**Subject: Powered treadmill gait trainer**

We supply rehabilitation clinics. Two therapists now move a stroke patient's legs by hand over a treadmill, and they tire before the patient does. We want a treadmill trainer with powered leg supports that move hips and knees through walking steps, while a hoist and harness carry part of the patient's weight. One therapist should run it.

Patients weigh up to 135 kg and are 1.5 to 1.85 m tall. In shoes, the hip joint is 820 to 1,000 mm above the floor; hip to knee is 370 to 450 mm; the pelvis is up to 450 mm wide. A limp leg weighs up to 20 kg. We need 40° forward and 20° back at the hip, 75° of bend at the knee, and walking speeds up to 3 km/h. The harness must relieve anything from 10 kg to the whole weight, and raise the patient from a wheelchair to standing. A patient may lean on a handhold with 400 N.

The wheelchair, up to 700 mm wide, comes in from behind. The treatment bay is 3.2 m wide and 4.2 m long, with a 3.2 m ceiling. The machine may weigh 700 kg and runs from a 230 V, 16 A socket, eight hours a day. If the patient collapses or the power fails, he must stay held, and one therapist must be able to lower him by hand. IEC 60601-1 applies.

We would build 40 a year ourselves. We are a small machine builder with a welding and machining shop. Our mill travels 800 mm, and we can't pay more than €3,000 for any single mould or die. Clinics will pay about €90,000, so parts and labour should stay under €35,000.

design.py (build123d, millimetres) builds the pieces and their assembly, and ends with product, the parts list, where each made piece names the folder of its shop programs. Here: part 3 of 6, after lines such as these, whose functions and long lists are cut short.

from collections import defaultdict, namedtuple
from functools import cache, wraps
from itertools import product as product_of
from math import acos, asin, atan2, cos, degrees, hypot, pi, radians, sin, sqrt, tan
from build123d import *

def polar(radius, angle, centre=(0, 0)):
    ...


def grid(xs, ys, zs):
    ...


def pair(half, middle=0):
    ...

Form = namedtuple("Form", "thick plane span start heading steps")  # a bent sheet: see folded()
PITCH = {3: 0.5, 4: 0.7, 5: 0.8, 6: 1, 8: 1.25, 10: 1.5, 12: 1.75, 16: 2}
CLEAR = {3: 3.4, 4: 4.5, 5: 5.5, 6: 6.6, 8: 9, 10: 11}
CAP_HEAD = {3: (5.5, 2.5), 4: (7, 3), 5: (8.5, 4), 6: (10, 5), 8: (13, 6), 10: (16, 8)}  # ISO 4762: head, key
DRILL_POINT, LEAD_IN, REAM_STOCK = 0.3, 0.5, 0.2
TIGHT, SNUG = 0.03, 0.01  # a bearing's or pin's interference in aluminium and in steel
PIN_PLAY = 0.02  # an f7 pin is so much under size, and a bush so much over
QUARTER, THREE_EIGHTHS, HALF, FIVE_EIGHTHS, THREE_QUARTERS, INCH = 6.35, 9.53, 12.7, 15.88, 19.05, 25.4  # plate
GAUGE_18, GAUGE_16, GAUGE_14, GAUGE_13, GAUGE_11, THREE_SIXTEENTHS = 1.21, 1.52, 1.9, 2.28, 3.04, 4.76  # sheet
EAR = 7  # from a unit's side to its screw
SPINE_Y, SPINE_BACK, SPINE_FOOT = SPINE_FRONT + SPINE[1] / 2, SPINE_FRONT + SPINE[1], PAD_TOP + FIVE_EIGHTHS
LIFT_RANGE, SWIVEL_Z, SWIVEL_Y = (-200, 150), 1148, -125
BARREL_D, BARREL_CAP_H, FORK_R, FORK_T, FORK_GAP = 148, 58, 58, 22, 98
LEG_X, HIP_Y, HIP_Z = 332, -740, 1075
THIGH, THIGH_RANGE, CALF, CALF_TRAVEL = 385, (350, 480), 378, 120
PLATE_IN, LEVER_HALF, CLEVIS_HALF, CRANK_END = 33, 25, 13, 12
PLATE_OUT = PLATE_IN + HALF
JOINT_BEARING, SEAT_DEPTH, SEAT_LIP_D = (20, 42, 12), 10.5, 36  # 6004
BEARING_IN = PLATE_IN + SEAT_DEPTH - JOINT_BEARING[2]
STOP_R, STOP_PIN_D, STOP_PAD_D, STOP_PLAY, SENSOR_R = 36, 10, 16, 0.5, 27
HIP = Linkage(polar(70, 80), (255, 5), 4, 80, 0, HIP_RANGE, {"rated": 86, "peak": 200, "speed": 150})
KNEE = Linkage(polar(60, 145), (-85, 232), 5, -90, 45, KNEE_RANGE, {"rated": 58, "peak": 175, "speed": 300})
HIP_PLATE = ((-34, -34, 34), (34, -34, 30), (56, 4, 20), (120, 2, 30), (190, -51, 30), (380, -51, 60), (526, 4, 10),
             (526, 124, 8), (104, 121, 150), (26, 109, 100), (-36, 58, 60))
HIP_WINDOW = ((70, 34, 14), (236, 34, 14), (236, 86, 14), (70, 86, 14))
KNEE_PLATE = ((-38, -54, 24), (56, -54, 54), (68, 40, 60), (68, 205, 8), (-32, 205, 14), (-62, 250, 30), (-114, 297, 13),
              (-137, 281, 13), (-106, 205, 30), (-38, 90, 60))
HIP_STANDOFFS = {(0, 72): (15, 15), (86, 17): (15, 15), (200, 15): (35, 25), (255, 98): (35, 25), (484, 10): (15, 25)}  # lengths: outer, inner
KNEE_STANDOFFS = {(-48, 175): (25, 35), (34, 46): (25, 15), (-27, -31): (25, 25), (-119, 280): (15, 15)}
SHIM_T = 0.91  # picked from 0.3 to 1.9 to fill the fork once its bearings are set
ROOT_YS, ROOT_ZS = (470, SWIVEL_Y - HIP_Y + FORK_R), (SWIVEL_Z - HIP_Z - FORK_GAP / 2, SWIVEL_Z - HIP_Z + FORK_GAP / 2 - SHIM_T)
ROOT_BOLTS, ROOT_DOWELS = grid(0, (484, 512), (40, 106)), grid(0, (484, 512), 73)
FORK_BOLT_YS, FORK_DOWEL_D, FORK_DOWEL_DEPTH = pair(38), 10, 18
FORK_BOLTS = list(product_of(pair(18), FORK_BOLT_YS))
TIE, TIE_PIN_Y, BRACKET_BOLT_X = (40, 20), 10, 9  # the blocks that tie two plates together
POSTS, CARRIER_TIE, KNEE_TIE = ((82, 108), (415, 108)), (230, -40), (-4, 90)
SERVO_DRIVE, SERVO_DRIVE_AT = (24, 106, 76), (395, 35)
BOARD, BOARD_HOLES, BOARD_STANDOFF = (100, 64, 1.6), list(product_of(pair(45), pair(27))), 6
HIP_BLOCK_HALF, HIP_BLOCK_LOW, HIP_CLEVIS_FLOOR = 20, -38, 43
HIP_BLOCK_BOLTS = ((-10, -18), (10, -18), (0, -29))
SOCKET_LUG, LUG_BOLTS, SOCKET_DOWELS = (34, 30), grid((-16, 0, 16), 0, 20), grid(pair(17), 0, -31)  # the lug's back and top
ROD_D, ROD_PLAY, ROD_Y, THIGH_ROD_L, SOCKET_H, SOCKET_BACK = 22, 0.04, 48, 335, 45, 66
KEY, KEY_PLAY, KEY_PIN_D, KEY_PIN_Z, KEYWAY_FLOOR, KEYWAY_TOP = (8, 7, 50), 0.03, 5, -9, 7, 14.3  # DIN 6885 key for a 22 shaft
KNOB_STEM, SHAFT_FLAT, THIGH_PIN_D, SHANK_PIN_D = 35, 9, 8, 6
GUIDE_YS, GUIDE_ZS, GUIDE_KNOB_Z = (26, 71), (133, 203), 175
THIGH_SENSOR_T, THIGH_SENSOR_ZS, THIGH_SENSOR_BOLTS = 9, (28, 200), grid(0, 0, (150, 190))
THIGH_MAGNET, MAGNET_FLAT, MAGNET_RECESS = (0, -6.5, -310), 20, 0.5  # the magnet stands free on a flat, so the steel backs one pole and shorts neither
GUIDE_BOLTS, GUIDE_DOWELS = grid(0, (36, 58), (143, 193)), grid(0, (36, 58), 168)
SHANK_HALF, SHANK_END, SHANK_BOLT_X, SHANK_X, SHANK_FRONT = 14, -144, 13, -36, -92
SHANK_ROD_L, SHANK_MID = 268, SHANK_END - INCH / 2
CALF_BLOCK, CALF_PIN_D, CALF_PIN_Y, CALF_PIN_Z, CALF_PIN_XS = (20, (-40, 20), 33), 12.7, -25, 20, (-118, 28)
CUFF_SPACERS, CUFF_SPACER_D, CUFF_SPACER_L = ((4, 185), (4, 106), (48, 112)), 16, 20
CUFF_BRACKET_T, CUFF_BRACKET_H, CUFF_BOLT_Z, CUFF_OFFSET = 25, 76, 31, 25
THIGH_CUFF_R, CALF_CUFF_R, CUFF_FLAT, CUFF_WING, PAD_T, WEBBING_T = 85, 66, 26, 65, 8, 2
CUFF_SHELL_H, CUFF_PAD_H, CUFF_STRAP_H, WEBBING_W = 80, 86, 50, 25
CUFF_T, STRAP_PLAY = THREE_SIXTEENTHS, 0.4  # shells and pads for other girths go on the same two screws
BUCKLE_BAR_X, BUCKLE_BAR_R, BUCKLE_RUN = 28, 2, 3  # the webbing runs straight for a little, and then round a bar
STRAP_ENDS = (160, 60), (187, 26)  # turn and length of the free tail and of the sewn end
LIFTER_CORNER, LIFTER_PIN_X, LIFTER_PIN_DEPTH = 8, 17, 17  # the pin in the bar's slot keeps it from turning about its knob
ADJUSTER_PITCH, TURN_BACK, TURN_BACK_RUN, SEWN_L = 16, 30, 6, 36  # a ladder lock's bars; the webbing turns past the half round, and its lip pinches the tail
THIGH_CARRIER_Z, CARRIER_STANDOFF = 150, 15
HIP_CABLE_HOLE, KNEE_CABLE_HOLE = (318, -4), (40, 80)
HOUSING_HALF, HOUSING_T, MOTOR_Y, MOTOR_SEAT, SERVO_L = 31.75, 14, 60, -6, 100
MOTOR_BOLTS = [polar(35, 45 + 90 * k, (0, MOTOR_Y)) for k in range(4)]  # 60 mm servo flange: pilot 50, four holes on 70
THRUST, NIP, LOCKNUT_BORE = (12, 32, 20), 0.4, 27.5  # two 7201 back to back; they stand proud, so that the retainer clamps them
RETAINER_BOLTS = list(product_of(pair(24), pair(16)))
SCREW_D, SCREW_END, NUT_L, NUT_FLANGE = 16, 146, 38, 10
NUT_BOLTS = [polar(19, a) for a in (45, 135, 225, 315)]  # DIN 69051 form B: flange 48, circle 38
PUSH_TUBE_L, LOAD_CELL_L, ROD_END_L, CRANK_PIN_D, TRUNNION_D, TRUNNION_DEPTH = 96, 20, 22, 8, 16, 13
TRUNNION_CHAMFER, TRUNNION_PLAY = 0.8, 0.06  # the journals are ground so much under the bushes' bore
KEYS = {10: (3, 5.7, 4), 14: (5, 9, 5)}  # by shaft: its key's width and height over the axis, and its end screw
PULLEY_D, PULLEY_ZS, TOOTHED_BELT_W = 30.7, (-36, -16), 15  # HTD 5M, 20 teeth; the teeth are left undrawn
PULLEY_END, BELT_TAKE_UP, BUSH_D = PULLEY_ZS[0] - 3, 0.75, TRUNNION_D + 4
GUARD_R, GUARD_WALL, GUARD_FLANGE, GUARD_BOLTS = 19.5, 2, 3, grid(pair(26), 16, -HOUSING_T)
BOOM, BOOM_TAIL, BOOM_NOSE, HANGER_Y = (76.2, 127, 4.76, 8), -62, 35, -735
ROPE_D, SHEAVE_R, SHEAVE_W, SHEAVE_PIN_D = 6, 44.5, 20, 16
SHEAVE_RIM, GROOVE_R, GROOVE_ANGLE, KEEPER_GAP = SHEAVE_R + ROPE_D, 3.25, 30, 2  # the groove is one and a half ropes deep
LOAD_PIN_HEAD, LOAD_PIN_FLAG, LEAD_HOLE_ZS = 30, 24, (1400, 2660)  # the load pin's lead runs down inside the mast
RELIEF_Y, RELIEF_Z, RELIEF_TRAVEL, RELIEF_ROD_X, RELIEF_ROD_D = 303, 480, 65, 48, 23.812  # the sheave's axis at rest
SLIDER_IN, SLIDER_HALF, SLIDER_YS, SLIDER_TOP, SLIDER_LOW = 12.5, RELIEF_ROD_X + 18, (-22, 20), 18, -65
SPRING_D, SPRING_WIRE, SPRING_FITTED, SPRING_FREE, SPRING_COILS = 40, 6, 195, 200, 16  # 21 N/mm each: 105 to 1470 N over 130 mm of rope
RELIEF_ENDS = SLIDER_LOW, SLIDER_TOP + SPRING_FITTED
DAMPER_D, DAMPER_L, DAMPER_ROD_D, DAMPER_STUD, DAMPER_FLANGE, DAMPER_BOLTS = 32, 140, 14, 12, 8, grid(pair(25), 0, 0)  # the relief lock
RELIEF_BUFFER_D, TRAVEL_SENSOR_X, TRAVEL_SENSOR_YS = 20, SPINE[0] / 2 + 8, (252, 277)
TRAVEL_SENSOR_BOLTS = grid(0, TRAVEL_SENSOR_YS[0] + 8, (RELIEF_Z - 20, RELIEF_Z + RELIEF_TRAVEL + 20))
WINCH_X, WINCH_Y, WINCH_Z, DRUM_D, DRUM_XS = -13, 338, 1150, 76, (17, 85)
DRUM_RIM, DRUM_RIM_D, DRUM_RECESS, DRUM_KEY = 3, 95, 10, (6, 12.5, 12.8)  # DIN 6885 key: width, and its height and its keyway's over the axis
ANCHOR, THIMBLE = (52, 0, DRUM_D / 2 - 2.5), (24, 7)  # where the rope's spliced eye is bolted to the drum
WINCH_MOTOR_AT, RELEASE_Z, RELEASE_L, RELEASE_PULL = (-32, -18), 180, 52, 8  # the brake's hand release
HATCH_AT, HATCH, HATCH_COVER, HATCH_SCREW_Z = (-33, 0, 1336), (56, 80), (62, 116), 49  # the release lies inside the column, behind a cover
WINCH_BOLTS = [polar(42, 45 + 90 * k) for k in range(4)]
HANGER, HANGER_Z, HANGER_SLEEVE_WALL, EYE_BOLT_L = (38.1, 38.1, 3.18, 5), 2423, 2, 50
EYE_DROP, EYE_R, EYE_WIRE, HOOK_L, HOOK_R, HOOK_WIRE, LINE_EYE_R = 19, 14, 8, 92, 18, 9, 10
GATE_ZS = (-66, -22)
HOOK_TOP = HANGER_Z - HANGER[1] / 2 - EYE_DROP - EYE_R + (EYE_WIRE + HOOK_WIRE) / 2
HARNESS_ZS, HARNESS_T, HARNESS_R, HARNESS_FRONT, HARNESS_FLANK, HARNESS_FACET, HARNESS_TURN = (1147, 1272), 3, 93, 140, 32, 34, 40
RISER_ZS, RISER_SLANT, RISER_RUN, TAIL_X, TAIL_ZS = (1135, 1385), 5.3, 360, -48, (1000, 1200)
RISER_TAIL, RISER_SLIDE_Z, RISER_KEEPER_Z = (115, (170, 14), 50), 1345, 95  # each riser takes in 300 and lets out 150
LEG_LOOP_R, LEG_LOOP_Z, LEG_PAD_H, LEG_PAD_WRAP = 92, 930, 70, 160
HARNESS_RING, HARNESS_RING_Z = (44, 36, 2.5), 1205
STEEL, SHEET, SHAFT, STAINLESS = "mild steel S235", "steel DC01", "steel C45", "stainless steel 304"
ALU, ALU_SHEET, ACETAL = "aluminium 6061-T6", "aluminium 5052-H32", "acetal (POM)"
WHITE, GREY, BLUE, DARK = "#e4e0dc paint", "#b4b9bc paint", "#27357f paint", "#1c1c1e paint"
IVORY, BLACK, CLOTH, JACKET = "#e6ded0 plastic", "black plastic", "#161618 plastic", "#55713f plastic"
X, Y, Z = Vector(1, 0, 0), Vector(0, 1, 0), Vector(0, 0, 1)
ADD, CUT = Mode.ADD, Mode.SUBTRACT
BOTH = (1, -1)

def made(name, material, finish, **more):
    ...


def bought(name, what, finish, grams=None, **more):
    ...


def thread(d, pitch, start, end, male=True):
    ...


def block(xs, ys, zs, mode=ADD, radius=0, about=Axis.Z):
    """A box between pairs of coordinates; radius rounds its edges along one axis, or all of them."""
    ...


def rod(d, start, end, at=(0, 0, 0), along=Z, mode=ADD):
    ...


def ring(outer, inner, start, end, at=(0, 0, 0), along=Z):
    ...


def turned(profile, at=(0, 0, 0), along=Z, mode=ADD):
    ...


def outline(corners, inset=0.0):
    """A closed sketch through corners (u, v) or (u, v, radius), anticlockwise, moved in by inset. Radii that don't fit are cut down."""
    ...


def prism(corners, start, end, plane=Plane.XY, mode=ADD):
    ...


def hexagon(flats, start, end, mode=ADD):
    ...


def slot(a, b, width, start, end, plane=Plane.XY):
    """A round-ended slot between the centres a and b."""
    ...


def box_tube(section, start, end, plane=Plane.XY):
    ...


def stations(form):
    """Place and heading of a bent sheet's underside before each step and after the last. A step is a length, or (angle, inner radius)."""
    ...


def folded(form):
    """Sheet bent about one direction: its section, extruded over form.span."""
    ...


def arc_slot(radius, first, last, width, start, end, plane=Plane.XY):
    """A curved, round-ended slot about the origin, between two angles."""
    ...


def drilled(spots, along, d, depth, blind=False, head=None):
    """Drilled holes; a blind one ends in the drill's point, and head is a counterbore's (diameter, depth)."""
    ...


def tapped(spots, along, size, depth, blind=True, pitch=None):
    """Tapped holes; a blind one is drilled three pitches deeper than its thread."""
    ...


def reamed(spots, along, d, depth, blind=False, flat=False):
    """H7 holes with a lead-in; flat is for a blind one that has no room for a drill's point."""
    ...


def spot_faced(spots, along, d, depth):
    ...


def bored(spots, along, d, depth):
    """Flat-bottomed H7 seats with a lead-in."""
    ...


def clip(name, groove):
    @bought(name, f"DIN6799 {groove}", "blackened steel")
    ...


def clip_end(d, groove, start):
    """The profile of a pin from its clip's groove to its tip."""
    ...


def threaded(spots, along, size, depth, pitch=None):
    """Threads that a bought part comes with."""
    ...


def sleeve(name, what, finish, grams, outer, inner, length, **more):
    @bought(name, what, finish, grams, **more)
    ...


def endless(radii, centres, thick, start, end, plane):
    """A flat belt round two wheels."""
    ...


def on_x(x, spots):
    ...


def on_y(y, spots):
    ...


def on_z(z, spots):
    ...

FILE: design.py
def sheave(hub):
    half, flank = SHEAVE_W / 2, radians(GROOVE_ANGLE / 2)
    side = [(SHEAVE_PIN_D + 0.15, hub - LEAD_IN), (SHEAVE_PIN_D + 1.15, hub), (30, hub), (30, half), (2 * SHEAVE_RIM, half)]
    apex, top = SHEAVE_R - ROPE_D / 2 + GROOVE_R - GROOVE_R / sin(flank), SHEAVE_RIM + 1
    with BuildPart() as p:
        turned([*side, *((d, -z) for d, z in side[::-1])])
        revolve(Plane.XZ * Face(outline([(apex, 0, GROOVE_R), *((top, z) for z in pair((top - apex) * tan(flank)))])), Axis.Z, mode=CUT)
    return p.part


@made("Boom sheave", ACETAL, "white plastic")
def make_boom_sheave():
    return sheave(BOOM[0] / 2 - BOOM[2] - 0.5)


@made("Relief sheave", ACETAL, "white plastic")
def make_relief_sheave():
    return sheave(SLIDER_IN - 0.3)


SHEAVE_PIN = [(SHEAVE_PIN_D - 0.05, 0), *clip_end(SHEAVE_PIN_D - 0.05, 12, BOOM[0] + 0.4)]
make_sheave_clip, make_crank_clip = clip("Sheave clip", 12), clip("Crank clip", 6)


@made("Sheave pin", STAINLESS, "stainless steel")
def make_sheave_pin():
    with BuildPart() as p:
        turned([(0, -4), (20, -4), (21, -3.5), (21, 0), *SHEAVE_PIN])
    return p.part


@bought("Load pin", "load pin 16, 5 kN, breaking load 25 kN, with CANopen amplifier 24 V", "stainless steel", 240, material="stainless steel")
def make_load_pin():
    with BuildPart() as p:
        turned([(0, -LOAD_PIN_HEAD), (28, -LOAD_PIN_HEAD), (28, 0), *SHEAVE_PIN], along=Y)
        block(pair(7), (-3, 0), (-LOAD_PIN_FLAG - 7, 0), radius=3, about=Axis.Y)
        drilled([(0, 0, -LOAD_PIN_FLAG)], -Y, CLEAR[5], 3)
    return p.part


@bought("Travel sensor", "magnetic linear position sensor 24 V, 75 mm, CANopen", BLACK, 130)
def make_travel_sensor():
    low, high = (z for _, _, z in TRAVEL_SENSOR_BOLTS)
    with BuildPart() as p:
        block(pair(8), TRAVEL_SENSOR_YS, (low - 10, high + 10), radius=2)
        drilled(on_x(8, TRAVEL_SENSOR_BOLTS), -X, CLEAR[4], 16, head=(8, 6))
    return p.part


@made("Relief bracket", STEEL, DARK)
def make_relief_bracket():
    front, back = SPINE_BACK - RELIEF_Y, SLIDER_YS[1]
    with BuildPart() as p:
        prism(((-SLIDER_HALF - 2, front), (SLIDER_HALF + 2, front), (SLIDER_HALF + 2, back, 8), (-SLIDER_HALF - 2, back, 8)), *pair(HALF / 2))
        drilled(grid(pair(RELIEF_ROD_X), 0, HALF / 2), -Z, CLEAR[8], HALF)
        drilled([(0, 0, HALF / 2)], -Z, DAMPER_ROD_D + 2, HALF)
        tapped(on_z(HALF / 2, DAMPER_BOLTS), -Z, 6, HALF, blind=False)
    return p.part


# The lock frees the springs only while the patient walks. Shut, it holds the slider where it is: the hoist has its whole stroke, and a patient who collapses hangs at once.
DAMPER = "self-contained hydraulic locking damper, stroke 70, with a 24 V 8 W valve that shuts without current; it holds 4 kN and yields above that"


@bought("Relief lock", DAMPER, "blackened steel", 820)
def make_relief_lock():
    with BuildPart() as p:
        block(pair(32), pair(17), (-DAMPER_FLANGE, 0), radius=6)
        rod(DAMPER_D, -DAMPER_L, 0)
        rod(26, 0, 56, (0, 0, 18 - DAMPER_L), Y)  # the valve's coil, with a keyed socket
        rod(DAMPER_ROD_D + 0.1, 34 - DAMPER_L, 0, mode=CUT)
        drilled(DAMPER_BOLTS, -Z, CLEAR[6], DAMPER_FLANGE)
    return p.part


@bought("Relief lock rod", DAMPER, "chrome", 150, threads=[thread(10, PITCH[10], (0, 0, 0), (0, 0, DAMPER_STUD))])
def make_relief_lock_rod():
    with BuildPart() as p:
        rod(DAMPER_ROD_D, 37 - DAMPER_L - HALF, 0)
        rod(10, 0, DAMPER_STUD)
        for way in BOTH:
            block((way * 6, way * DAMPER_ROD_D), pair(DAMPER_ROD_D), (-10, -2), CUT)  # spanner flats
    return p.part


def tie_rod(d, length, size, depth):
    with BuildPart() as p:
        rod(d, 0, length)
        tapped([(0, 0, 0)], Z, size, depth)
        tapped([(0, 0, length)], -Z, size, depth)
    return p.part


@made("Relief rod", SHAFT, "steel")
def make_relief_rod():
    return tie_rod(RELIEF_ROD_D, RELIEF_ENDS[1] - RELIEF_ENDS[0], 8, 15)


@made("Relief slider", "phosphor bronze", "bronze")  # its floor keeps the rope in the sheave's groove
def make_relief_slider():
    floor = -SHEAVE_RIM - KEEPER_GAP
    flank = [(2 * SLIDER_IN, SLIDER_LOW, 3), (2 * SLIDER_IN, -SLIDER_TOP, 9), (SLIDER_HALF, -SLIDER_TOP, 2), (SLIDER_HALF, SLIDER_TOP, 2)]
    with BuildPart() as p:
        prism([*flank, *((-x, *rest) for x, *rest in flank[::-1])], -SLIDER_YS[1], -SLIDER_YS[0], Plane.XZ)
        block(pair(SLIDER_IN), SLIDER_YS, (floor, 2 * SLIDER_TOP), CUT, 5.5, Axis.Y)
        reamed(grid(pair(RELIEF_ROD_X), 0, SLIDER_TOP), -Z, 24, 2 * SLIDER_TOP)
        reamed([(SLIDER_HALF, 0, 0)], -X, SHEAVE_PIN_D, SLIDER_HALF + RELIEF_ROD_X)  # the rods keep the pin in
        spot_faced([(TRAVEL_SENSOR_X, SLIDER_YS[0], 0)], Y, 6.1, 3)
        tapped([(0, 0, SLIDER_LOW)], Z, 10, floor - SLIDER_LOW, blind=False)
    return p.part


@made("Relief spring", "spring steel", "blackened steel")
def make_relief_spring():
    with BuildPart() as p:
        ring(SPRING_D, SPRING_D - 2 * SPRING_WIRE, 0, SPRING_FITTED)
    return p.part


@made("Winch bracket", STEEL, DARK)
def make_winch_bracket():
    with BuildPart() as p:
        prism(((SPINE_BACK - WINCH_Y, -66), (48, -66, 24), (48, 66, 24), (SPINE_BACK - WINCH_Y, 66)), 0, THREE_EIGHTHS, Plane.YZ)
        rod(50.4, 0, THREE_EIGHTHS, along=X, mode=CUT)
        drilled(on_x(0, WINCH_BOLTS), X, CLEAR[6], THREE_EIGHTHS)
    return p.part


@made("Rope keeper", STEEL, DARK)  # a slack rope can't pass between it and the drum's rims, nor ride over its neighbour
def make_rope_keeper():
    with BuildPart() as p:
        rod(HALF, 0, round(DRUM_XS[1] - THREE_EIGHTHS))
    return p.part


WINCH = ("brushless right-angle servo gear motor 48 V 400 W with absolute encoder, geared limit switch and CANopen driver, gearbox 80:1, 70 N m rated, 140 N m peak, "
         "spring-applied brake 2 N m with pull release and its NC contact, and centrifugal lowering brake")


@bought("Winch motor", WINCH, "grey paint", 4900)
def make_winch_motor():
    foot, release = (*WINCH_MOTOR_AT, 0), (*WINCH_MOTOR_AT, RELEASE_Z)
    with BuildPart() as p:
        block((-63, 0), pair(52), pair(56), radius=12, about=Axis.X)
        rod(50, 0, 4, along=X)
        rod(25.1, -35, 4, along=X, mode=CUT)
        rod(60, 56, 200, foot)
        rod(16, 200, 212, foot)  # keyed socket
        ring(18, 8.1, 28, RELEASE_L - 3, release, Y)
        rod(12.1, 32, 38 + RELEASE_PULL, release, Y, CUT)
        threaded(on_x(0, WINCH_BOLTS), -X, 6, 12)
    return p.part


@bought("Winch motor shaft", WINCH, "steel", 330)
def make_winch_motor_shaft():
    end = DRUM_XS[1] - DRUM_RECESS - 0.5
    with BuildPart() as p:
        turned([(0, -34.9), (25, -34.9), (25, DRUM_XS[0]), (20, DRUM_XS[0]), (20, end - 1), (18, end), (0, end)], along=X)
        block((DRUM_XS[0] + 3, end - 2.5), (0, DRUM_KEY[1]), pair(DRUM_KEY[0] / 2))
        threaded([(end, 0, 0)], -X, 6, 16)
    return p.part


@bought("Brake release rod", WINCH, "steel", 9)
def make_brake_release_rod():
    with BuildPart() as p:
        turned([(0, 32), (12, 32), (12, 38), (8, 38), (8, RELEASE_L), (0, RELEASE_L)], along=Y)
        threaded([(0, RELEASE_L, 0)], -Y, 5, 12)
    return p.part


@bought("Release knob", "T-handle 60, stem 8 x 13 with M5 stud and nylon patch", "blackened steel", 30, threads=[thread(5, PITCH[5], (0, 0, 0), (0, 0, -10))])
def make_release_knob():
    with BuildPart() as p:
        turned([(0, -10), (5, -10), (5, 0), (8, 0), (8, 13), (0, 13)])
        block(pair(30), pair(5), pair(4, 13), radius=3, about=None)
    return p.part


@made("Release cover", SHEET, WHITE)
def make_release_cover():
    with BuildPart() as p:
        block(pair(HATCH_COVER[0] / 2), (0, GAUGE_16), pair(HATCH_COVER[1] / 2), radius=6, about=Axis.Y)
        drilled(grid(0, 0, pair(HATCH_SCREW_Z)), Y, CLEAR[4], GAUGE_16)
    return p.part


@bought("Thumb screw", "knurled thumb screw DIN 464 M4 x 12", "stainless steel", 7, threads=[thread(4, PITCH[4], (0, 0, 0), (0, 0, -12))])
def make_thumb_screw():
    with BuildPart() as p:
        turned([(0, -12), (4, -12), (4, 0), (8, 0), (8, 6), (16, 6), (16, 9), (15, 9.5), (0, 9.5)])
    return p.part


@made("Winch drum", ALU, "aluminium")  # it holds five turns: three that stay on, and two to hoist
def make_winch_drum():
    length = DRUM_XS[1] - DRUM_XS[0]
    cheek, hub = length - DRUM_RIM, length - DRUM_RECESS
    with BuildPart() as p:
        turned([(21, 0), (DRUM_RIM_D, 0), (DRUM_RIM_D, DRUM_RIM), (DRUM_D, DRUM_RIM), (DRUM_D, cheek), (DRUM_RIM_D, cheek), (DRUM_RIM_D, length), (32, length), (32, hub), (20, hub),
                (20, LEAD_IN)], along=X)
        block((0, hub), (0, DRUM_KEY[2]), pair(DRUM_KEY[0] / 2), CUT)
        spot_faced([(ANCHOR[0], 0, DRUM_D / 2)], -Z, THIMBLE[0] + 1, DRUM_D / 2 - ANCHOR[2])
        tapped([ANCHOR], -Z, 8, 15)
    return p.part


make_end_washer = sleeve("End washer", "shaft end washer 28 x 6.6 x 3", "zinc steel", 14, 28, CLEAR[6], 3, material="steel")
make_relief_buffer = sleeve("Relief buffer", "polyurethane buffer sleeve 20 x 13 x 8", "orange rubber", 2, RELIEF_BUFFER_D, CAP_HEAD[8][0] - 0.3, 8, material="TPU")


@bought("Rope thimble", "round thimble 24 x 7 for 6 mm rope, bore 8.4", "stainless steel", 8, material="stainless steel")
def make_rope_thimble():
    d, high = THIMBLE
    with BuildPart() as p:
        ring(d, 8.4, 0, high)
        revolve(Plane.XZ * Face(outline([(r, z, ROPE_D / 2) for r, z in ((6, 0.5), (d, 0.5), (d, high - 0.5), (6, high - 0.5))])), Axis.Z, mode=CUT)
    return p.part


@made("Hanger bar", STEEL, DARK)
def make_hanger_bar():
    with BuildPart() as p:
        box_tube(HANGER, *pair(HOOK.X - HANGER[0] / 2), Plane.YZ)
        drilled([(0, 0, HANGER[1] / 2)], -Z, 13, HANGER[1])
    return p.part


@made("Hanger arm", STEEL, DARK)
def make_hanger_arm():
    with BuildPart() as p:
        box_tube(HANGER, *pair(24 - HOOK.Y), Plane.XZ)
        drilled(grid(0, pair(HOOK.Y), HANGER[1] / 2), -Z, 13, HANGER[1])
    return p.part


@made("Hanger sleeve", STEEL, DARK)
def make_hanger_sleeve():
    with BuildPart() as p:
        ring(HALF, HALF - 2 * HANGER_SLEEVE_WALL, *pair(HANGER[1] / 2))
    return p.part


def loop(radius, wire, at, about):
    add(Solid.make_torus(radius, wire / 2, Plane(at, z_dir=about)))


def eye_bolt(name, what):
    @bought(name, what, "zinc steel", 60, threads=[thread(8, 1.25, (0, 0, 0), (0, 0, -EYE_BOLT_L))])
    def make_eye_bolt():
        with BuildPart() as p:
            turned([(0, -EYE_BOLT_L), (8, -EYE_BOLT_L), (8, 0), (20, 0), (17, 6), (0, 6)])
            loop(EYE_R, EYE_WIRE, (0, 0, EYE_DROP), X)
        return p.part
    return make_eye_bolt


SNAP_HOOK = "eye bolt M8 with captive carabiner, 200 kg"
make_rope_eye, make_hook_eye = eye_bolt("Rope eye", "lifting eye bolt M8 x 50, grade 8, 800 kg"), eye_bolt("Hook eye", SNAP_HOOK)


@bought("Carabiner", SNAP_HOOK, "blackened steel", 80)
def make_carabiner():  # its gate is drawn shut and in one with it
    gate = (-HOOK_R, 0, 0)
    with BuildPart() as p:
        path = Plane.XZ * outline([(x, z, HOOK_R) for x, z in ((-HOOK_R, -HOOK_L), (HOOK_R, -HOOK_L), (HOOK_R, 0), (-HOOK_R, 0))])
        with BuildSketch(Plane(path @ 0, z_dir=path % 0)):
            Circle(HOOK_WIRE / 2)
        sweep(path=path)
        rod(2 * HOOK_WIRE, *GATE_ZS, gate, mode=CUT)
        rod(HOOK_WIRE - 2, *GATE_ZS, gate)
        rod(3, *pair(HOOK_WIRE / 2 + 0.5), (-HOOK_R, 0, GATE_ZS[0] - 4), Y)  # the gate's rivet
    return p.part


def girdle(thick, radius, span, front=0):
    """A band round the waist, open in the middle of its front."""
    ahead, behind = (((first, radius), HARNESS_FACET, (90 - first, radius)) for first in (HARNESS_TURN, 90 - HARNESS_TURN))
    flank = (*ahead, HARNESS_FLANK, *behind)
    return Form(thick, Plane.XY, span, (1, front), 0, (HARNESS_FRONT / 2 - 1, *flank, HARNESS_FRONT, *flank, HARNESS_FRONT / 2 - 1))


HARNESS_WIDE, HARNESS_DEPTH, _ = stations(girdle(HARNESS_T, HARNESS_R, ()))[4][0] + Y * HARNESS_FLANK / 2
HARNESS = girdle(HARNESS_T, HARNESS_R, HARNESS_ZS, -HARNESS_DEPTH)
HARNESS_PAD = girdle(PAD_T, HARNESS_R - PAD_T, (HARNESS_ZS[0] - PAD_T, HARNESS_ZS[1] + PAD_T), HARNESS_T - HARNESS_DEPTH)
BUCKLE_TAB = Form(WEBBING_T, Plane.XY, pair(CUFF_STRAP_H / 2), (BUCKLE_BAR_X + 40, 0), 180, (40, (180, BUCKLE_BAR_R), 50))
FACET = (stations(HARNESS)[2][0] + stations(HARNESS)[3][0]) / 2  # where the left front riser is sewn on


def turned_back(way):
    """The steps of webbing that goes round a bar and back along itself, to the left if way is 1."""
    return (way * (180 + TURN_BACK), BUCKLE_BAR_R), TURN_BACK_RUN, (-way * TURN_BACK, BUCKLE_BAR_R)


BAR_OUT = WEBBING_T + BUCKLE_BAR_R  # from the back of a strap to the middle of its bar
RISER_ANCHOR = Form(WEBBING_T, Plane.YZ, pair(WEBBING_W / 2), (0, RISER_ZS[0]), 90, (RISER_ZS[1] - RISER_ZS[0], *turned_back(1), 2 * SEWN_L))
RISER = Form(WEBBING_T, Plane.YZ, pair(WEBBING_W / 2), (BUCKLE_BAR_R, ADJUSTER_PITCH + RISER_RUN), -90, (RISER_RUN, *turned_back(-1), *RISER_TAIL))
RISER_END = Vector(-BAR_OUT, RISER_ZS[1]) + Vector(BAR_OUT, RISER.start[1]).rotate(Axis.Z, RISER_SLANT)
LINE_EYE_Z = HOOK_TOP - HOOK_L + (HOOK_WIRE + ROPE_D) / 2 - LINE_EYE_R
LINE_L = (LINE_EYE_Z - RISER_END.Y) / cos(radians(RISER_SLANT))
HOOK_OUT = LINE_L * sin(radians(RISER_SLANT)) - RISER_END.X
HOOK = FACET + Vector(polar(HOOK_OUT, HARNESS_TURN - 90))


def strap(form):
    with BuildPart() as p:
        folded(form)
    return p.part


@made("Harness belt", "fabric", CLOTH)
def make_harness_belt():
    return strap(HARNESS)


@made("Harness pad", "foam", CLOTH)
def make_harness_pad():
    return strap(HARNESS_PAD)


@made("Buckle tab", "fabric", CLOTH)
def make_buckle_tab():
    return strap(BUCKLE_TAB)


@made("Riser anchor", "fabric", CLOTH)  # its end is sewn back round the adjuster's fixed bar
def make_riser_anchor():
    return strap(RISER_ANCHOR)


def half_ring(angle, radius, waist):
    return ((90, radius - waist / 2), waist, (angle - 90, radius - waist / 2)) if waist else ((angle, radius),)


def wrapped(thick, high, x, first, second):
    """A band round a limb that lies toward -x: a flat at x, and the steps that lead on from it either way."""
    end, heading = stations(Form(thick, Plane.XY, (), (x, CUFF_FLAT / 2), 90, first))[-1]
    return Form(thick, Plane.XY, pair(high / 2), (end.X, -end.Y), 180 - heading, (*first[::-1], CUFF_FLAT, *second))


def buckled(radius, waist=0):
    """A strap whose ends go round a buckle's bars on the limb's far side. waist adds a flat on each flank."""
    reach = radius - waist / 2 + BUCKLE_BAR_R
    short = degrees(asin((BUCKLE_BAR_X - CUFF_FLAT / 2) / hypot(reach, BUCKLE_RUN)) + atan2(BUCKLE_RUN, reach))
    ends = ((*half_ring(180 - short, radius - WEBBING_T, waist), BUCKLE_RUN, (-angle, BUCKLE_BAR_R), length) for angle, length in STRAP_ENDS)
    return wrapped(WEBBING_T, CUFF_STRAP_H, 0, *ends)


def buckle_place(form):
    at, heading = stations(form)[-3]
    return Pos(at.X + polar(BUCKLE_BAR_R, heading - 90)[0] + BUCKLE_BAR_R + WEBBING_T, 0, 0) * Rot(0, 0, -90)


def padding(radius, outer, high):
    flank, half = (180, outer - PAD_T), CUFF_FLAT / 2
    return Form(PAD_T, Plane.XY, pair(high / 2), (-radius - outer, -1), -90, (half - 1, flank, CUFF_FLAT, flank, half - 1))


LEG_LOOP = buckled(LEG_LOOP_R, CUFF_FLAT)
LEG_PAD = wrapped(PAD_T, LEG_PAD_H, -WEBBING_T, *[half_ring(LEG_PAD_WRAP, LEG_LOOP_R - WEBBING_T - PAD_T, CUFF_FLAT)] * 2)


@made("Leg loop", "fabric", CLOTH)
def make_leg_loop():
    return strap(LEG_LOOP)


@made("Leg loop pad", "foam", CLOTH)
def make_leg_loop_pad():
    return strap(LEG_PAD)


@made("Leg loop strap", "fabric", CLOTH)
def make_leg_loop_strap():
    with BuildPart() as p:
        block((0, WEBBING_T), pair(WEBBING_W / 2), (LEG_LOOP_Z - CUFF_STRAP_H / 2, HARNESS_ZS[1]))
    return p.part


@made("Riser strap", "fabric", CLOTH)
def make_riser_strap():
    return strap(RISER)


@made("Strap tail", "fabric", CLOTH)
def make_strap_tail():
    with BuildPart() as p:
        block(pair(WEBBING_W / 2), (-WEBBING_T, 0), TAIL_ZS, radius=3, about=Axis.Y)
    return p.part


RING_TAB = "flat steel ring 44 on a sew-on webbing tab"
make_harness_ring = sleeve("Harness ring", RING_TAB, "chrome", 10, *HARNESS_RING)


@bought("Ring tab", RING_TAB, CLOTH, 2, material="fabric")
def make_ring_tab():
    outer, inner, thick = HARNESS_RING
    with BuildPart() as p:
        block(pair(WEBBING_W / 2), (-thick - 1.5, 0), (-outer, -10))
        turned([(inner, 0), (outer, 0), (outer, thick), (inner, thick)], along=-Y, mode=CUT)
    return p.part


@bought("Suspension line", "polyester cord 6 mm with a spliced eye and a flat end", CLOTH, 20, material="fabric")
def make_suspension_line():
    with BuildPart() as p:
        block(pair(7), (0, 4), (-45, 0))
        block(pair(7), pair(4), (0, 30), radius=3)
        rod(ROPE_D - 0.4, 30, LINE_L - LINE_EYE_R)
        loop(LINE_EYE_R, ROPE_D, (0, 0, LINE_L), X)
    return p.part


@bought("Strap adjuster", "steel ladder-lock adjuster for 25 mm webbing, 4 kN", "blackened steel", 20, material="steel")
def make_strap_adjuster():
    mouth, lip = WEBBING_W / 2 + 0.5, stations(RISER)[4][0] - X * BAR_OUT
    with BuildPart() as p:
        for way in BOTH:
            block((way * mouth, way * (mouth + 3)), (lip.X - 3, 3), (-5, lip.Y + 4), radius=3, about=Axis.X)
        for y, z in ((0, 0), (0, ADJUSTER_PITCH), (lip.X, lip.Y)):
            rod(2 * BUCKLE_BAR_R, *pair(mouth), (0, y, z), X)
    return p.part


@bought("Strap slide", "steel slide for two layers of 25 mm webbing", "blackened steel", 14, material="steel")
def make_strap_slide():
    mouth, half = WEBBING_W / 2 + 0.5, WEBBING_T + 0.1
    with BuildPart() as p:
        block(pair(mouth + 3), pair(half + 1.5, -half), pair(20), radius=4, about=Axis.Y)
        block(pair(mouth), pair(half, -half), pair(20), CUT)
        for z in pair(9):
            block(pair(mouth), pair(9), pair(7, z), CUT)
    return p.part


def keeper(name, half, spread, high):
    """An elastic loop round two layers of webbing, whose outer faces lie half to either side and may spread downward."""
    @bought(name, f"elastic keeper loop {high} wide for 25 mm webbing", CLOTH, 1, material="fabric")
    def make_keeper():
        flare = high / 2 * tan(radians(spread))
        with BuildPart() as p:
            for grow, mode in ((1.5, ADD), (0, CUT)):
                flank = [(half + grow + flare, -high / 2), (half + grow - flare, high / 2)]
                prism([*flank, *((-y, z) for y, z in flank[::-1])], *pair(WEBBING_W / 2 + grow), Plane.YZ, mode)
        return p.part
    return make_keeper


make_riser_keeper = keeper("Riser keeper", WEBBING_T + 0.1, 0, 25)


def buckle(name, webbing, finish, grams):
    @bought(name, f"side-release buckle for {webbing} mm webbing", finish, grams)
    def make_buckle():
        half, mouth, bar_y = webbing / 2 + 4.5, webbing / 2 + 0.5, -BUCKLE_BAR_R - WEBBING_T
        flank = ((-32, half, 3), (-6, half), (0, half - 6, 6), (12, half), (32, half, 3))
        with BuildPart() as p:
            prism([*((x, -z, *r) for x, z, *r in flank), *flank[::-1]], 0, 9, Plane.XZ)
            block((-16, 16), (-7, -2), pair(half), CUT)
            for way in BOTH:
                block(pair(0.5 - bar_y, way * BUCKLE_BAR_X), (-9, 0), pair(mouth), CUT)
                rod(2 * BUCKLE_BAR_R, *pair(mouth), (way * BUCKLE_BAR_X, bar_y, 0))
        return p.part
    return make_buckle


make_buckle, make_leg_buckle = buckle("Buckle", 50, "#303034 plastic", 25), buckle("Leg buckle", WEBBING_W, "#5c4526 plastic", 12)


# ---------------------------------------------------------------- ball-screw actuator, the same at hips and knees but for the lead

@made("Actuator housing", ALU, "aluminium")
def make_actuator_housing():
    with BuildPart() as p:
        block(pair(HOUSING_HALF), (-24, MOTOR_Y + 32), (-HOUSING_T, HOUSING_T - NIP), radius=4)
        block(pair(HOUSING_HALF), (27, MOTOR_Y + 32), (MOTOR_SEAT, HOUSING_T), CUT)
        rod(LOCKNUT_BORE, *pair(HOUSING_T), mode=CUT)
        bored([(0, 0, HOUSING_T - NIP)], -Z, THRUST[1] - TIGHT, THRUST[2] - NIP)
        slot(*((0, y) for y in pair(BELT_TAKE_UP, MOTOR_Y)), 50.1, -HOUSING_T, MOTOR_SEAT)  # the motor slides out to tension the belt
        tapped(on_z(MOTOR_SEAT, MOTOR_BOLTS), -Z, 4, HOUSING_T + MOTOR_SEAT, blind=False)
        tapped(on_z(HOUSING_T - NIP, RETAINER_BOLTS), -Z, 4, 11)
        tapped(GUARD_BOLTS, Z, 4, 9)
        for way in BOTH:
            reamed([(way * HOUSING_HALF, 0, 0)], X * -way, TRUNNION_D - TIGHT, TRUNNION_DEPTH, blind=True, flat=True)
    return p.part


@made("Trunnion pin", "bearing steel 100Cr6", "steel")
def make_trunnion_pin():
    journal, tip = TRUNNION_D - TRUNNION_PLAY, TRUNNION_D - 2 * TRUNNION_CHAMFER
    with BuildPart() as p:
        turned([(0, -TRUNNION_DEPTH), (tip, -TRUNNION_DEPTH), (TRUNNION_D, TRUNNION_CHAMFER - TRUNNION_DEPTH), (TRUNNION_D, 0), (journal, 0),
                (journal, TRUNNION_DEPTH - (journal - tip) / 2), (tip, TRUNNION_DEPTH), (0, TRUNNION_DEPTH)])
    return p.part


@made("Bearing retainer", STAINLESS, "stainless steel")
def make_bearing_retainer():
    with BuildPart() as p:
        block(pair(31), pair(23), (0, QUARTER), radius=4)
        rod(26, 0, QUARTER, mode=CUT)
        drilled(on_z(0, RETAINER_BOLTS), Z, CLEAR[4], QUARTER)
    return p.part


def shaft_key(d, seat=0):
    wide, top, size = KEYS[d]
    block((0, top), pair(wide / 2), (PULLEY_ZS[0] + 1 - seat, PULLEY_ZS[1] - 2 - seat))
    threaded([(0, 0, PULLEY_ZS[0] - seat)], Z, size, 9)


@cache
def ball_screw(lead):
    size, d = f"{SCREW_D}x{lead}", SCREW_D - 0.1
    what = f"ball screw {size} with machined end and flanged nut with wipers"

    @bought(f"Ball screw {size}", what, "steel", 220, threads=[thread(12, 1, (0, 0, MOTOR_SEAT), (0, 0, -15))])
    def make_ball_screw():
        with BuildPart() as p:
            turned([(0, PULLEY_ZS[0]), (10, PULLEY_ZS[0]), (10, -15), (THRUST[0], -15), (THRUST[0], HOUSING_T), (d, HOUSING_T), (d, SCREW_END - 1), (d - 2, SCREW_END), (0, SCREW_END)])
            shaft_key(10)
            hexagon(5, SCREW_END - 6, SCREW_END, CUT)  # a key through the push tube holds the screw against its locknut
        return p.part

    @bought(f"Ball nut {size}", what, "steel", 170)
    def make_ball_nut():
        with BuildPart() as p:
            turned([(SCREW_D, -NUT_L), (28, -NUT_L), (28, -NUT_FLANGE), (48, -NUT_FLANGE), (48, 0), (SCREW_D, 0)])
            block(pair(24), pair(20), (-NUT_L, 0), Mode.INTERSECT)
            drilled(on_z(0, NUT_BOLTS), -Z, CLEAR[5], NUT_FLANGE)
        return p.part
    return make_ball_screw, make_ball_nut


@made("Push tube", "aluminium 7075-T6", "aluminium")
def make_push_tube():
    floor = PUSH_TUBE_L - 10
    with BuildPart() as p:
        turned([(0, floor), (17, floor), (17, 0), (47, 0), (48, 0.5), (48, 10), (24, 10), (24, PUSH_TUBE_L - 0.5), (23, PUSH_TUBE_L), (0, PUSH_TUBE_L)])
        tapped(on_z(0, NUT_BOLTS), Z, 5, 10, blind=False)
        tapped([(0, 0, PUSH_TUBE_L)], -Z, 8, PUSH_TUBE_L - floor, blind=False)
    return p.part


@bought("Load cell", "in-line load cell 5 kN, M8 stud with nylon patch and M8 socket", "stainless steel", 60, threads=[thread(8, 1.25, (0, 0, 0), (0, 0, -10))])
def make_load_cell():
    with BuildPart() as p:
        turned([(0, -10), (8, -10), (8, 0), (24, 0), (24, LOAD_CELL_L - 2), (20, LOAD_CELL_L), (0, LOAD_CELL_L)])
        threaded([(0, 0, LOAD_CELL_L)], -Z, 8, 12)
    return p.part


@bought("Rod end", "rod end M8 with nylon patch and a wide, PTFE-lined eye 8", "steel", 45, threads=[thread(8, 1.25, (0, 0, -ROD_END_L), (0, 0, -ROD_END_L - 11))])
def make_rod_end():
    with BuildPart() as p:
        turned([(0, -ROD_END_L - 11), (8, -ROD_END_L - 11), (8, -ROD_END_L), (11, -ROD_END_L), (11, -8), (0, -8)])
        rod(22, *pair(6), along=X)
        ring(13, CRANK_PIN_D + PIN_PLAY, *pair(CLEVIS_HALF - 0.2), along=X)
    return p.part


@bought("Crank pin", "hardened and ground clevis pin 8 f7 x 50 with head and clip groove", "steel", material="bearing steel 100Cr6")
def make_crank_pin():
    d = CRANK_PIN_D - PIN_PLAY
    with BuildPart() as p:
        turned([(0, -2.5), (11, -2.5), (12, -2), (12, 0), (d, 0), *clip_end(d, 6, 2 * LEVER_HALF + 0.3)])
    return p.part


SERVO = "servo motor 48 V 400 W, 60 mm flange, 1.27 N m rated, 3.8 N m peak, 5000 rpm, with encoder"


@bought("Servo motor", SERVO, DARK, 1190)
def make_servo_motor():
    with BuildPart() as p:
        block(pair(30), pair(30), (0, SERVO_L), radius=3)
        for x, y in MOTOR_BOLTS:
            block(pair(6.5, x), pair(6.5, y - MOTOR_Y), (8, SERVO_L), CUT)
        rod(50, -3, 0)
        rod(14, SERVO_L, SERVO_L + 8)  # keyed socket for power and encoder
        rod(14.1, -3, 60, mode=CUT)
        drilled([(x, y - MOTOR_Y, 0) for x, y in MOTOR_BOLTS], Z, CLEAR[5], 8)
    return p.part


@bought("Servo rotor", SERVO, "steel", 110)
def make_servo_rotor():
    with BuildPart() as p:
        rod(14, -30, 59.95)
        shaft_key(14, MOTOR_SEAT)
    return p.part


def pulley(name, bore):
    @bought(name, f"timing pulley HTD 5M, 20 teeth, stepped bore {bore} with keyway", "aluminium", 40)
    def make_pulley():
        (low, high), rim, hole = PULLEY_ZS, 1.5, CLEAR[KEYS[bore][2]]
        with BuildPart() as p:
            turned([(bore, low), (hole, low), (hole, PULLEY_END), (24, PULLEY_END), (24, low), (36, low), (36, low + rim), (PULLEY_D, low + rim), (PULLEY_D, high - rim), (36, high - rim),
                    (36, high), (bore, high)])
            block((0, KEYS[bore][1] + 0.2), pair(KEYS[bore][0] / 2), PULLEY_ZS, CUT)
        return p.part
    return make_pulley


make_screw_pulley, make_servo_pulley = pulley("Screw pulley", 10), pulley("Servo pulley", 14)
make_trunnion_bush = sleeve("Trunnion bush", "sintered bronze bush 16 x 20 x 14", "bronze", 11, BUSH_D, TRUNNION_D, 14, material="sintered bronze")  # sold r7 outside and drawn as pressed, when its bore is H7
make_stop_pad = sleeve("Stop pad", "polyurethane buffer sleeve 16 x 10 x 12", "orange rubber", 2, STOP_PAD_D, STOP_PIN_D - 0.3, 12, material="TPU")
make_calf_collar = sleeve("Calf collar", "brass stop sleeve 18 x 12.8 x 22", "brass", 23, 18, CALF_PIN_D + 0.1, 22, material="brass C360")
make_cuff_spacer = sleeve("Cuff spacer", "aluminium spacer 16 x 6.4 x 20", "aluminium", 9, CUFF_SPACER_D, 6.4, CUFF_SPACER_L)


@made("Belt guard", ACETAL, BLACK)
def make_belt_guard():
    floor, outer = PULLEY_END - 4.5, GUARD_R + GUARD_WALL
    with BuildPart() as p:
        block(pair(outer), (-outer, MOTOR_Y + outer), (floor - GUARD_WALL, -HOUSING_T), radius=outer - 0.5)
        block(pair(31), (-outer - 1, MOTOR_Y + 30), (-HOUSING_T - GUARD_FLANGE, -HOUSING_T), radius=outer)
        block(pair(GUARD_R), (-GUARD_R, MOTOR_Y + GUARD_R), (floor, -HOUSING_T), CUT, GUARD_R - 0.5)
        drilled(GUARD_BOLTS, -Z, CLEAR[4], GUARD_FLANGE)
    return p.part

@bought("Toothed belt", "toothed belt HTD 220-5M-15", "black rubber", 13, material="rubber")
def make_toothed_belt():
    with BuildPart() as p:
        endless((PULLEY_D / 2,) * 2, MOTOR_Y, 1.8, *pair(TOOTHED_BELT_W / 2, sum(PULLEY_ZS) / 2), Plane((0, 0, 0), x_dir=Y))
    return p.part


# ---------------------------------------------------------------- hip and knee joints

def joint_plate(way, corners, linkage, standoffs, dowels):
    """What the hip's and the knee's side plates share. Returns the x of the inner face."""
    inner, out = way * PLATE_IN, X * way
    span, short = sorted((inner, way * PLATE_OUT)), degrees(STOP_PLAY / STOP_R)
    prism(corners, *span, Plane.YZ)
    arc_slot(STOP_R, linkage.stop_angle + linkage.range[0] + short, linkage.stop_angle + linkage.range[1] - short, STOP_PAD_D + 2 * STOP_PLAY, *span, Plane.YZ)
    rod(SEAT_LIP_D, *span, along=X, mode=CUT)
    bored([(inner, 0, 0)], out, JOINT_BEARING[1] + 2 * PIN_PLAY, SEAT_DEPTH)  # the plate slides over the outer ring, with retaining compound
    reamed([(inner, *linkage.trunnion)], out, BUSH_D, HALF)
    reamed(on_x(inner, dowels), out, 6, HALF)
    tapped(on_x(inner, standoffs), out, 4, HALF, blind=False)
    if way > 0:
        tapped(on_x(inner, sensor_bolts(linkage.sensor_angle)), out, 3, HALF, blind=False)
    return inner


def sensor_bolts(angle):
    return [polar(SENSOR_R, angle + half) for half in (0, 180)]


def tie_bolts(*ties):
    return [(y + offset, z) for y, z in ties for offset in pair(TIE_PIN_Y)]


DRIVE_EARS = grid(0, pair(SERVO_DRIVE[1] / 2 + EAR, SERVO_DRIVE_AT[0]), SERVO_DRIVE_AT[1])
BOARD_BOLTS = [(SERVO_DRIVE_AT[0] + u, SERVO_DRIVE_AT[1] + v) for u, v in BOARD_HOLES]


def hip_plate(way):
    with BuildPart() as p:
        inner, out = joint_plate(way, HIP_PLATE, HIP, HIP_STANDOFFS, ROOT_DOWELS), X * way
        prism(HIP_WINDOW, *pair(PLATE_OUT), Plane.YZ, CUT)
        rod(36, *pair(PLATE_OUT), (0, *HIP_CABLE_HOLE), X, CUT)
        drilled(on_x(inner, ROOT_BOLTS), out, CLEAR[8], HALF)
        drilled(on_x(inner, tie_bolts(*POSTS, CARRIER_TIE)), out, CLEAR[6], HALF)
        tapped(on_x(inner, DRIVE_EARS), out, 4, HALF, blind=False)
        tapped(on_x(inner, BOARD_BOLTS), out, 3, HALF, blind=False)
    return p.part


def knee_plate(way):
    with BuildPart() as p:
        inner = joint_plate(way, KNEE_PLATE, KNEE, KNEE_STANDOFFS, GUIDE_DOWELS)
        rod(22, *pair(PLATE_OUT), (0, *KNEE_CABLE_HOLE), X, CUT)
        drilled(on_x(inner, [*GUIDE_BOLTS, *tie_bolts(KNEE_TIE)]), X * way, CLEAR[6], HALF)
        tapped(on_x(inner, CUFF_SPACERS), X * way, 6, HALF, blind=False)
    return p.part


@made("Hip sensor plate", ALU, "aluminium")
def make_hip_sensor_plate():
    return hip_plate(1)


@made("Hip plain plate", ALU, "aluminium")
def make_hip_plain_plate():
    return hip_plate(-1)


@made("Knee sensor plate", ALU, "aluminium")
def make_knee_sensor_plate():
    return knee_plate(1)


@made("Knee plain plate", ALU, "aluminium")
def make_knee_plain_plate():
    return knee_plate(-1)


@made("Arm root", ALU, BLUE)
def make_arm_root():
    with BuildPart() as p:
        prism([(ROOT_YS[i], ROOT_ZS[k], 2 * i) for i, k in ((0, 0), (1, 0), (1, 1), (0, 1))], *pair(PLATE_IN), Plane.YZ)
        for way, z in zip((-1, 1), ROOT_ZS):
            tapped([(x, SWIVEL_Y - HIP_Y + y, z) for x, y in FORK_BOLTS], Z * -way, 8, 20)
            reamed([(0, SWIVEL_Y - HIP_Y + y, z) for y in FORK_BOLT_YS], Z * -way, FORK_DOWEL_D, FORK_DOWEL_DEPTH, blind=True)
            tapped(on_x(way * PLATE_IN, ROOT_BOLTS), X * -way, 8, 20)
            reamed(on_x(way * PLATE_IN, ROOT_DOWELS), X * -way, 6, 10, blind=True)
    return p.part


@made("Root shim", STAINLESS, "stainless steel")
def make_root_shim():
    with BuildPart() as p:
        block(pair(PLATE_IN - 1), pair(FORK_R - 3), (0, SHIM_T), radius=4)
        drilled([*on_z(0, FORK_BOLTS), *grid(0, FORK_BOLT_YS, 0)], Z, CLEAR[10], SHIM_T)
    return p.part


@made("Tie block", ALU, "aluminium")
def make_tie_block():
    with BuildPart() as p:
        block(pair(PLATE_IN), pair(TIE[0] / 2), pair(TIE[1] / 2))
        drilled([(0, 0, TIE[1] / 2)], -Z, CLEAR[10], TIE[1])
        tapped(grid(pair(BRACKET_BOLT_X), -TIE[0] / 2, 0), Y, 4, 9)
        for way in BOTH:
            tapped(grid(way * PLATE_IN, pair(TIE_PIN_Y), 0), X * -way, 6, 14)
    return p.part


def crank_end(linkage):
    way = Vector(linkage.crank).normalized() * CRANK_END
    return [(*tuple(Vector(linkage.crank) + way + Z.cross(way) * side)[:2], CRANK_END) for side in (-1, 1)]


def lever_holes(linkage):
    for spot, d in (((0, 0), JOINT_BEARING[0]), (linkage.crank, CRANK_PIN_D), (polar(STOP_R, linkage.stop_angle), STOP_PIN_D)):
        reamed([(LEVER_HALF, *spot)], -X, d, 2 * LEVER_HALF)
    tapped([(0, HIP_BLOCK_HALF, 0)], -Y, 6, HIP_BLOCK_HALF - SHAFT_FLAT, blind=False)


@made("Hip lever", ALU, "aluminium")
def make_hip_lever():
    half = HIP_BLOCK_HALF
    with BuildPart() as p:
        prism(((-half, HIP_BLOCK_LOW, 2), (half, HIP_BLOCK_LOW), (half, SOCKET_LUG[1] + 6, 40), *crank_end(HIP), (-half, 8, 40)), *pair(LEVER_HALF), Plane.YZ)
        block(pair(CLEVIS_HALF), pair(40), (HIP_CLEVIS_FLOOR, 90), CUT)
        lever_holes(HIP)
        drilled(on_y(-half, HIP_BLOCK_BOLTS), Y, CLEAR[6], 2 * half, head=(11, 5))
        tapped(on_y(half, LUG_BOLTS), -Y, 6, 13)
        reamed(on_y(half, SOCKET_DOWELS), -Y, 6, 10, blind=True)
    return p.part


@made("Knee lever", ALU, "aluminium")
def make_knee_lever():
    half, back = SHANK_HALF, HIP_BLOCK_HALF
    with BuildPart() as p:
        prism(((-half, SHANK_END), (half, SHANK_END), (half, -30, 30), (back, -12, 30), (back, 20, 14), (-6, 20, 20), *crank_end(KNEE), (-24, -4, 40), (-half, -26, 40)),
              *pair(LEVER_HALF), Plane.YZ)
        block(pair(CLEVIS_HALF), (-70, -half), (-60, 60), CUT)
        lever_holes(KNEE)
        tapped(grid(pair(SHANK_BOLT_X), 0, SHANK_END), Z, 8, 22)
    return p.part


@made("Joint shaft", STAINLESS, "stainless steel")  # not magnetic, so that the sunk magnet keeps its field
def make_joint_shaft():
    d, end = JOINT_BEARING[0], PLATE_IN + SEAT_DEPTH
    with BuildPart() as p:
        turned([(0, -end), (d - 1.6, -end), (d, 0.8 - end), (d, end - 0.8), (d - 1.6, end), (6.1, end), (6.1, end - 3), (0, end - 3)], along=X)
        block(pair(8), (SHAFT_FLAT, d), pair(d), CUT)
    return p.part


@made("Lever spacer", ALU, "aluminium")
def make_lever_spacer():
    with BuildPart() as p:
        ring(25, JOINT_BEARING[0] + 0.2, 0, BEARING_IN - LEVER_HALF - 0.1)
    return p.part


@bought("Sensor magnet", "MAGNET 6x3", "nickel")  # magnetised across its diameter
def make_sensor_magnet():
    with BuildPart() as p:
        rod(6, 0, 3)
    return p.part


@bought("Angle sensor", "magnetic absolute encoder 5 V, analogue output, flanged", BLACK, 20)
def make_angle_sensor():
    with BuildPart() as p:
        block((0, 3), pair(SENSOR_R + 4), pair(6), radius=4, about=Axis.X)
        turned([(0, -1), (SEAT_LIP_D - 0.2, -1), (SEAT_LIP_D - 0.2, 0), (40, 0), (40, 9), (0, 9)], along=X)
        drilled(on_x(0, sensor_bolts(0)), X, CLEAR[3], 3)
    return p.part


@bought("Joint servo drive", "enclosed servo drive 48 V, 15 A, 35 A peak, CANopen, safe torque off", DARK, 260)
def make_joint_servo_drive():
    thick, long, high = SERVO_DRIVE
    with BuildPart() as p:
        block((0, thick), pair(long / 2), pair(high / 2), radius=3, about=Axis.X)
        block((0, 2), pair(long / 2 + 2 * EAR), pair(12), radius=3, about=Axis.X)
        drilled(grid(0, pair(long / 2 + EAR), 0), X, CLEAR[4], 2)
    return p.part


@made("Sensor board", "FR4", "green plastic")
def make_sensor_board():
    with BuildPart() as p:
        block(pair(BOARD[0] / 2), pair(BOARD[1] / 2), (0, BOARD[2]))
        drilled(on_z(0, BOARD_HOLES), Z, 3.2, BOARD[2])
    return p.part


@made("Thigh socket", "aluminium 7075-T6", "aluminium")
def make_thigh_socket():
    with BuildPart() as p:
        (back, top), face = SOCKET_LUG, HIP_BLOCK_HALF
        prism(((face, -SOCKET_H, 1), (SOCKET_BACK, -SOCKET_H, 3), (SOCKET_BACK, 0, 3), (back, 0, 7), (back, top, 3), (face, top, 1)), *pair(LEVER_HALF), Plane.YZ)
        reamed([(0, ROD_Y, -SOCKET_H)], Z, ROD_D, SOCKET_H + 2)
        reamed([(LEVER_HALF, ROD_Y, -SOCKET_H / 2)], -X, THIGH_PIN_D - TIGHT, 2 * LEVER_HALF)
        reamed(on_y(face, SOCKET_DOWELS), Y, 6, 11, blind=True)
        tapped(on_y(face, HIP_BLOCK_BOLTS), Y, 6, 12)
        drilled(on_y(face, LUG_BOLTS), Y, CLEAR[6], back - face)
    return p.part


@made("Rod key", SHAFT, "blackened steel")  # it takes the rod's twist, and the knob clamps the rod through it
def make_rod_key():
    wide, high, long = KEY
    with BuildPart() as p:
        with BuildSketch(Plane.XZ):
            SlotOverall(long - KEY_PLAY, wide - KEY_PLAY, rotation=90)
        extrude(amount=-high)
        drilled([(0, high, KEY_PIN_Z)], -Y, KEY_PIN_D + 0.1, high)
    return p.part


def leg_rod(length, keyway, pin_d, pin_z):
    """A ground rod that hangs from z = 0, with a cross hole and a closed keyway toward +y, in which the key's middle travels between two heights."""
    d, reach = ROD_D - ROD_PLAY, (KEY[2] - KEY[0]) / 2
    turned([(0, -length), (d - 1, -length), (d, 0.5 - length), (d, -0.5), (d - 1, 0), (0, 0)])
    slot((0, keyway[0] - reach), (0, keyway[1] + reach), KEY[0] + KEY_PLAY, -d, -KEYWAY_FLOOR, Plane.XZ)
    reamed([(d / 2 + LEAD_IN, 0, pin_z)], -X, pin_d, d + LEAD_IN)


def keyed_bore(y, zs, knob_z, back, way):
    """A rod's bore with its keyway, and the holes of the knob and the key's pin, which lie toward way."""
    reamed([(0, y, zs[1])], -Z, ROD_D, zs[1] - zs[0])
    block(pair((KEY[0] + KEY_PLAY) / 2), (y, y + way * KEYWAY_TOP), zs, CUT)
    tapped([(0, back, knob_z)], Y * -way, 8, abs(back - y) - KEYWAY_TOP, blind=False)
    reamed([(0, back, knob_z + KEY_PIN_Z)], Y * -way, KEY_PIN_D, abs(back - y) - KEYWAY_TOP)


@made("Thigh rod", "alloy steel 42CrMo4", "chrome")
def make_thigh_rod():
    flat = THIGH_MAGNET[1] - MAGNET_RECESS
    with BuildPart() as p:
        leg_rod(THIGH_ROD_L, [GUIDE_KNOB_Z - length for length in THIGH_RANGE[::-1]], THIGH_PIN_D, -SOCKET_H / 2)
        block(pair(ROD_D), (-ROD_D, flat), pair(MAGNET_FLAT / 2, THIGH_MAGNET[2]), CUT)
        spot_faced(on_y(flat, [THIGH_MAGNET]), Y, 8.2, MAGNET_RECESS)
    return p.part


@bought("Length magnet", "MAGNET 8x3", "nickel")  # magnetised along its axis, one pole toward the sensor
def make_length_magnet():
    with BuildPart() as p:
        rod(8, 0, 3)
    return p.part


@made("Shank rod", "alloy steel 42CrMo4", "chrome")
def make_shank_rod():
    with BuildPart() as p:
        leg_rod(SHANK_ROD_L, [z - CALF - SHANK_END for z in (0, CALF_TRAVEL)], SHANK_PIN_D, -INCH / 2)
    return p.part


THIGH_CARRIER_BOLTS = grid(pair(BRACKET_BOLT_X), GUIDE_YS[1], THIGH_CARRIER_Z)


@made("Thigh guide", ALU, "aluminium")
def make_thigh_guide():
    with BuildPart() as p:
        block(pair(PLATE_IN), GUIDE_YS, GUIDE_ZS)
        keyed_bore(ROD_Y, GUIDE_ZS, GUIDE_KNOB_Z, GUIDE_YS[1], 1)
        tapped(on_y(GUIDE_YS[0], THIGH_SENSOR_BOLTS), Y, 3, 7)
        tapped(THIGH_CARRIER_BOLTS, -Y, 4, 9.5)
        for way in BOTH:
            tapped(on_x(way * PLATE_IN, GUIDE_BOLTS), X * -way, 6, 14)
            reamed(on_x(way * PLATE_IN, GUIDE_DOWELS), X * -way, 6, 10, blind=True)
    return p.part


@bought("Thigh length sensor", "magnetic linear position sensor 24 V, 140 mm, analogue output", BLACK, 45)  # from it, the controller limits the lift to what clears the belt
def make_thigh_length_sensor():
    with BuildPart() as p:
        block(pair(8), (-THIGH_SENSOR_T, 0), THIGH_SENSOR_ZS, radius=2)
        drilled(on_y(-THIGH_SENSOR_T, THIGH_SENSOR_BOLTS), Y, CLEAR[3], THIGH_SENSOR_T, head=(6.5, THIGH_SENSOR_T - 4))
    return p.part


def star_knob(name, d, stem, dog, grams):
    @bought(name, f"star knob {d} with M8 x {stem} stud" + " and dog point" * bool(dog), BLACK, grams, material="steel",
            threads=[thread(8, 1.25, (0, 0, 0), (0, 0, dog - stem))])
    def make_star_knob():
        with BuildPart() as p:
            prism([(*polar(d * (0.43 if k % 2 else 0.54), 360 * k / 14), d / 8) for k in range(14)], 7, 18)
            rod(16, 0, 7)
            rod(8, dog - stem, 0)
            rod(5.5, -stem, 0)
        return p.part
    return make_star_knob


make_calf_knob, make_thigh_knob = star_knob("Calf knob", 28, KNOB_STEM, 1, 25), star_knob("Thigh knob", 40, KNOB_STEM, 1, 35)
make_lifter_knob = star_knob("Lifter knob", 40, 20, 0, 30)


@made("Shank socket", ALU, "aluminium")
def make_shank_socket():
    inner, half = SHANK_X - 20, HIP_BLOCK_HALF
    with BuildPart() as p:
        prism(((inner, -half, 4), (-18, -half, 10), (-18, SHANK_FRONT), (LEVER_HALF, SHANK_FRONT), (LEVER_HALF, half, 4), (inner, half, 4)), *pair(INCH / 2))
        reamed([(SHANK_X, 0, INCH / 2)], -Z, ROD_D, INCH)
        drilled(grid(pair(SHANK_BOLT_X), 0, INCH / 2), -Z, CLEAR[8], INCH)
        reamed([(inner, 0, 0)], X, SHANK_PIN_D - TIGHT, 41)
        tapped([(0, SHANK_FRONT, 0)], Y, 8, 19)
        reamed([(LIFTER_PIN_X, SHANK_FRONT, 0)], Y, 8, LIFTER_PIN_DEPTH, blind=True)
    return p.part


@made("Calf block", ALU, "aluminium")
def make_calf_block():
    half, ys, high = CALF_BLOCK
    with BuildPart() as p:
        block(pair(half), ys, pair(high), radius=5, about=Axis.X)
        drilled(grid(half, CALF_PIN_Y, pair(CALF_PIN_Z)), -X, CALF_PIN_D + 0.2, 2 * half)
        keyed_bore(0, pair(high), 0, ys[0], -1)
        for way in BOTH:
            tapped([(0, CALF_PIN_Y, way * high)], Z * -way, 6, high - CALF_PIN_Z - 4, blind=False)
    return p.part


@made("Calf pin", STAINLESS, "chrome")
def make_calf_pin():
    return tie_rod(CALF_PIN_D, CALF_PIN_XS[1] - CALF_PIN_XS[0], 6, 13)


@made("Pin link", STAINLESS, "stainless steel")
def make_pin_link():
    with BuildPart() as p:
        block(pair(THREE_SIXTEENTHS / 2), pair(10), pair(CALF_PIN_Z + 10), radius=8, about=Axis.X)
        drilled(grid(-THREE_SIXTEENTHS / 2, 0, pair(CALF_PIN_Z)), X, CLEAR[6], THREE_SIXTEENTHS)
    return p.part


def cuff_bracket(thick, ys, middle):
    """A block with two lands for a cuff's shell; the strap runs between them."""
    face = -thick - WEBBING_T
    block((face, 0), ys, pair(CUFF_BRACKET_H / 2), radius=4, about=Axis.X)
    block((face, STRAP_PLAY - thick), ys, pair(CUFF_STRAP_H / 2 + STRAP_PLAY), CUT)
    tapped(grid(face, middle, pair(CUFF_BOLT_Z)), X, 6, min(-face, 15), blind=-face > 15)
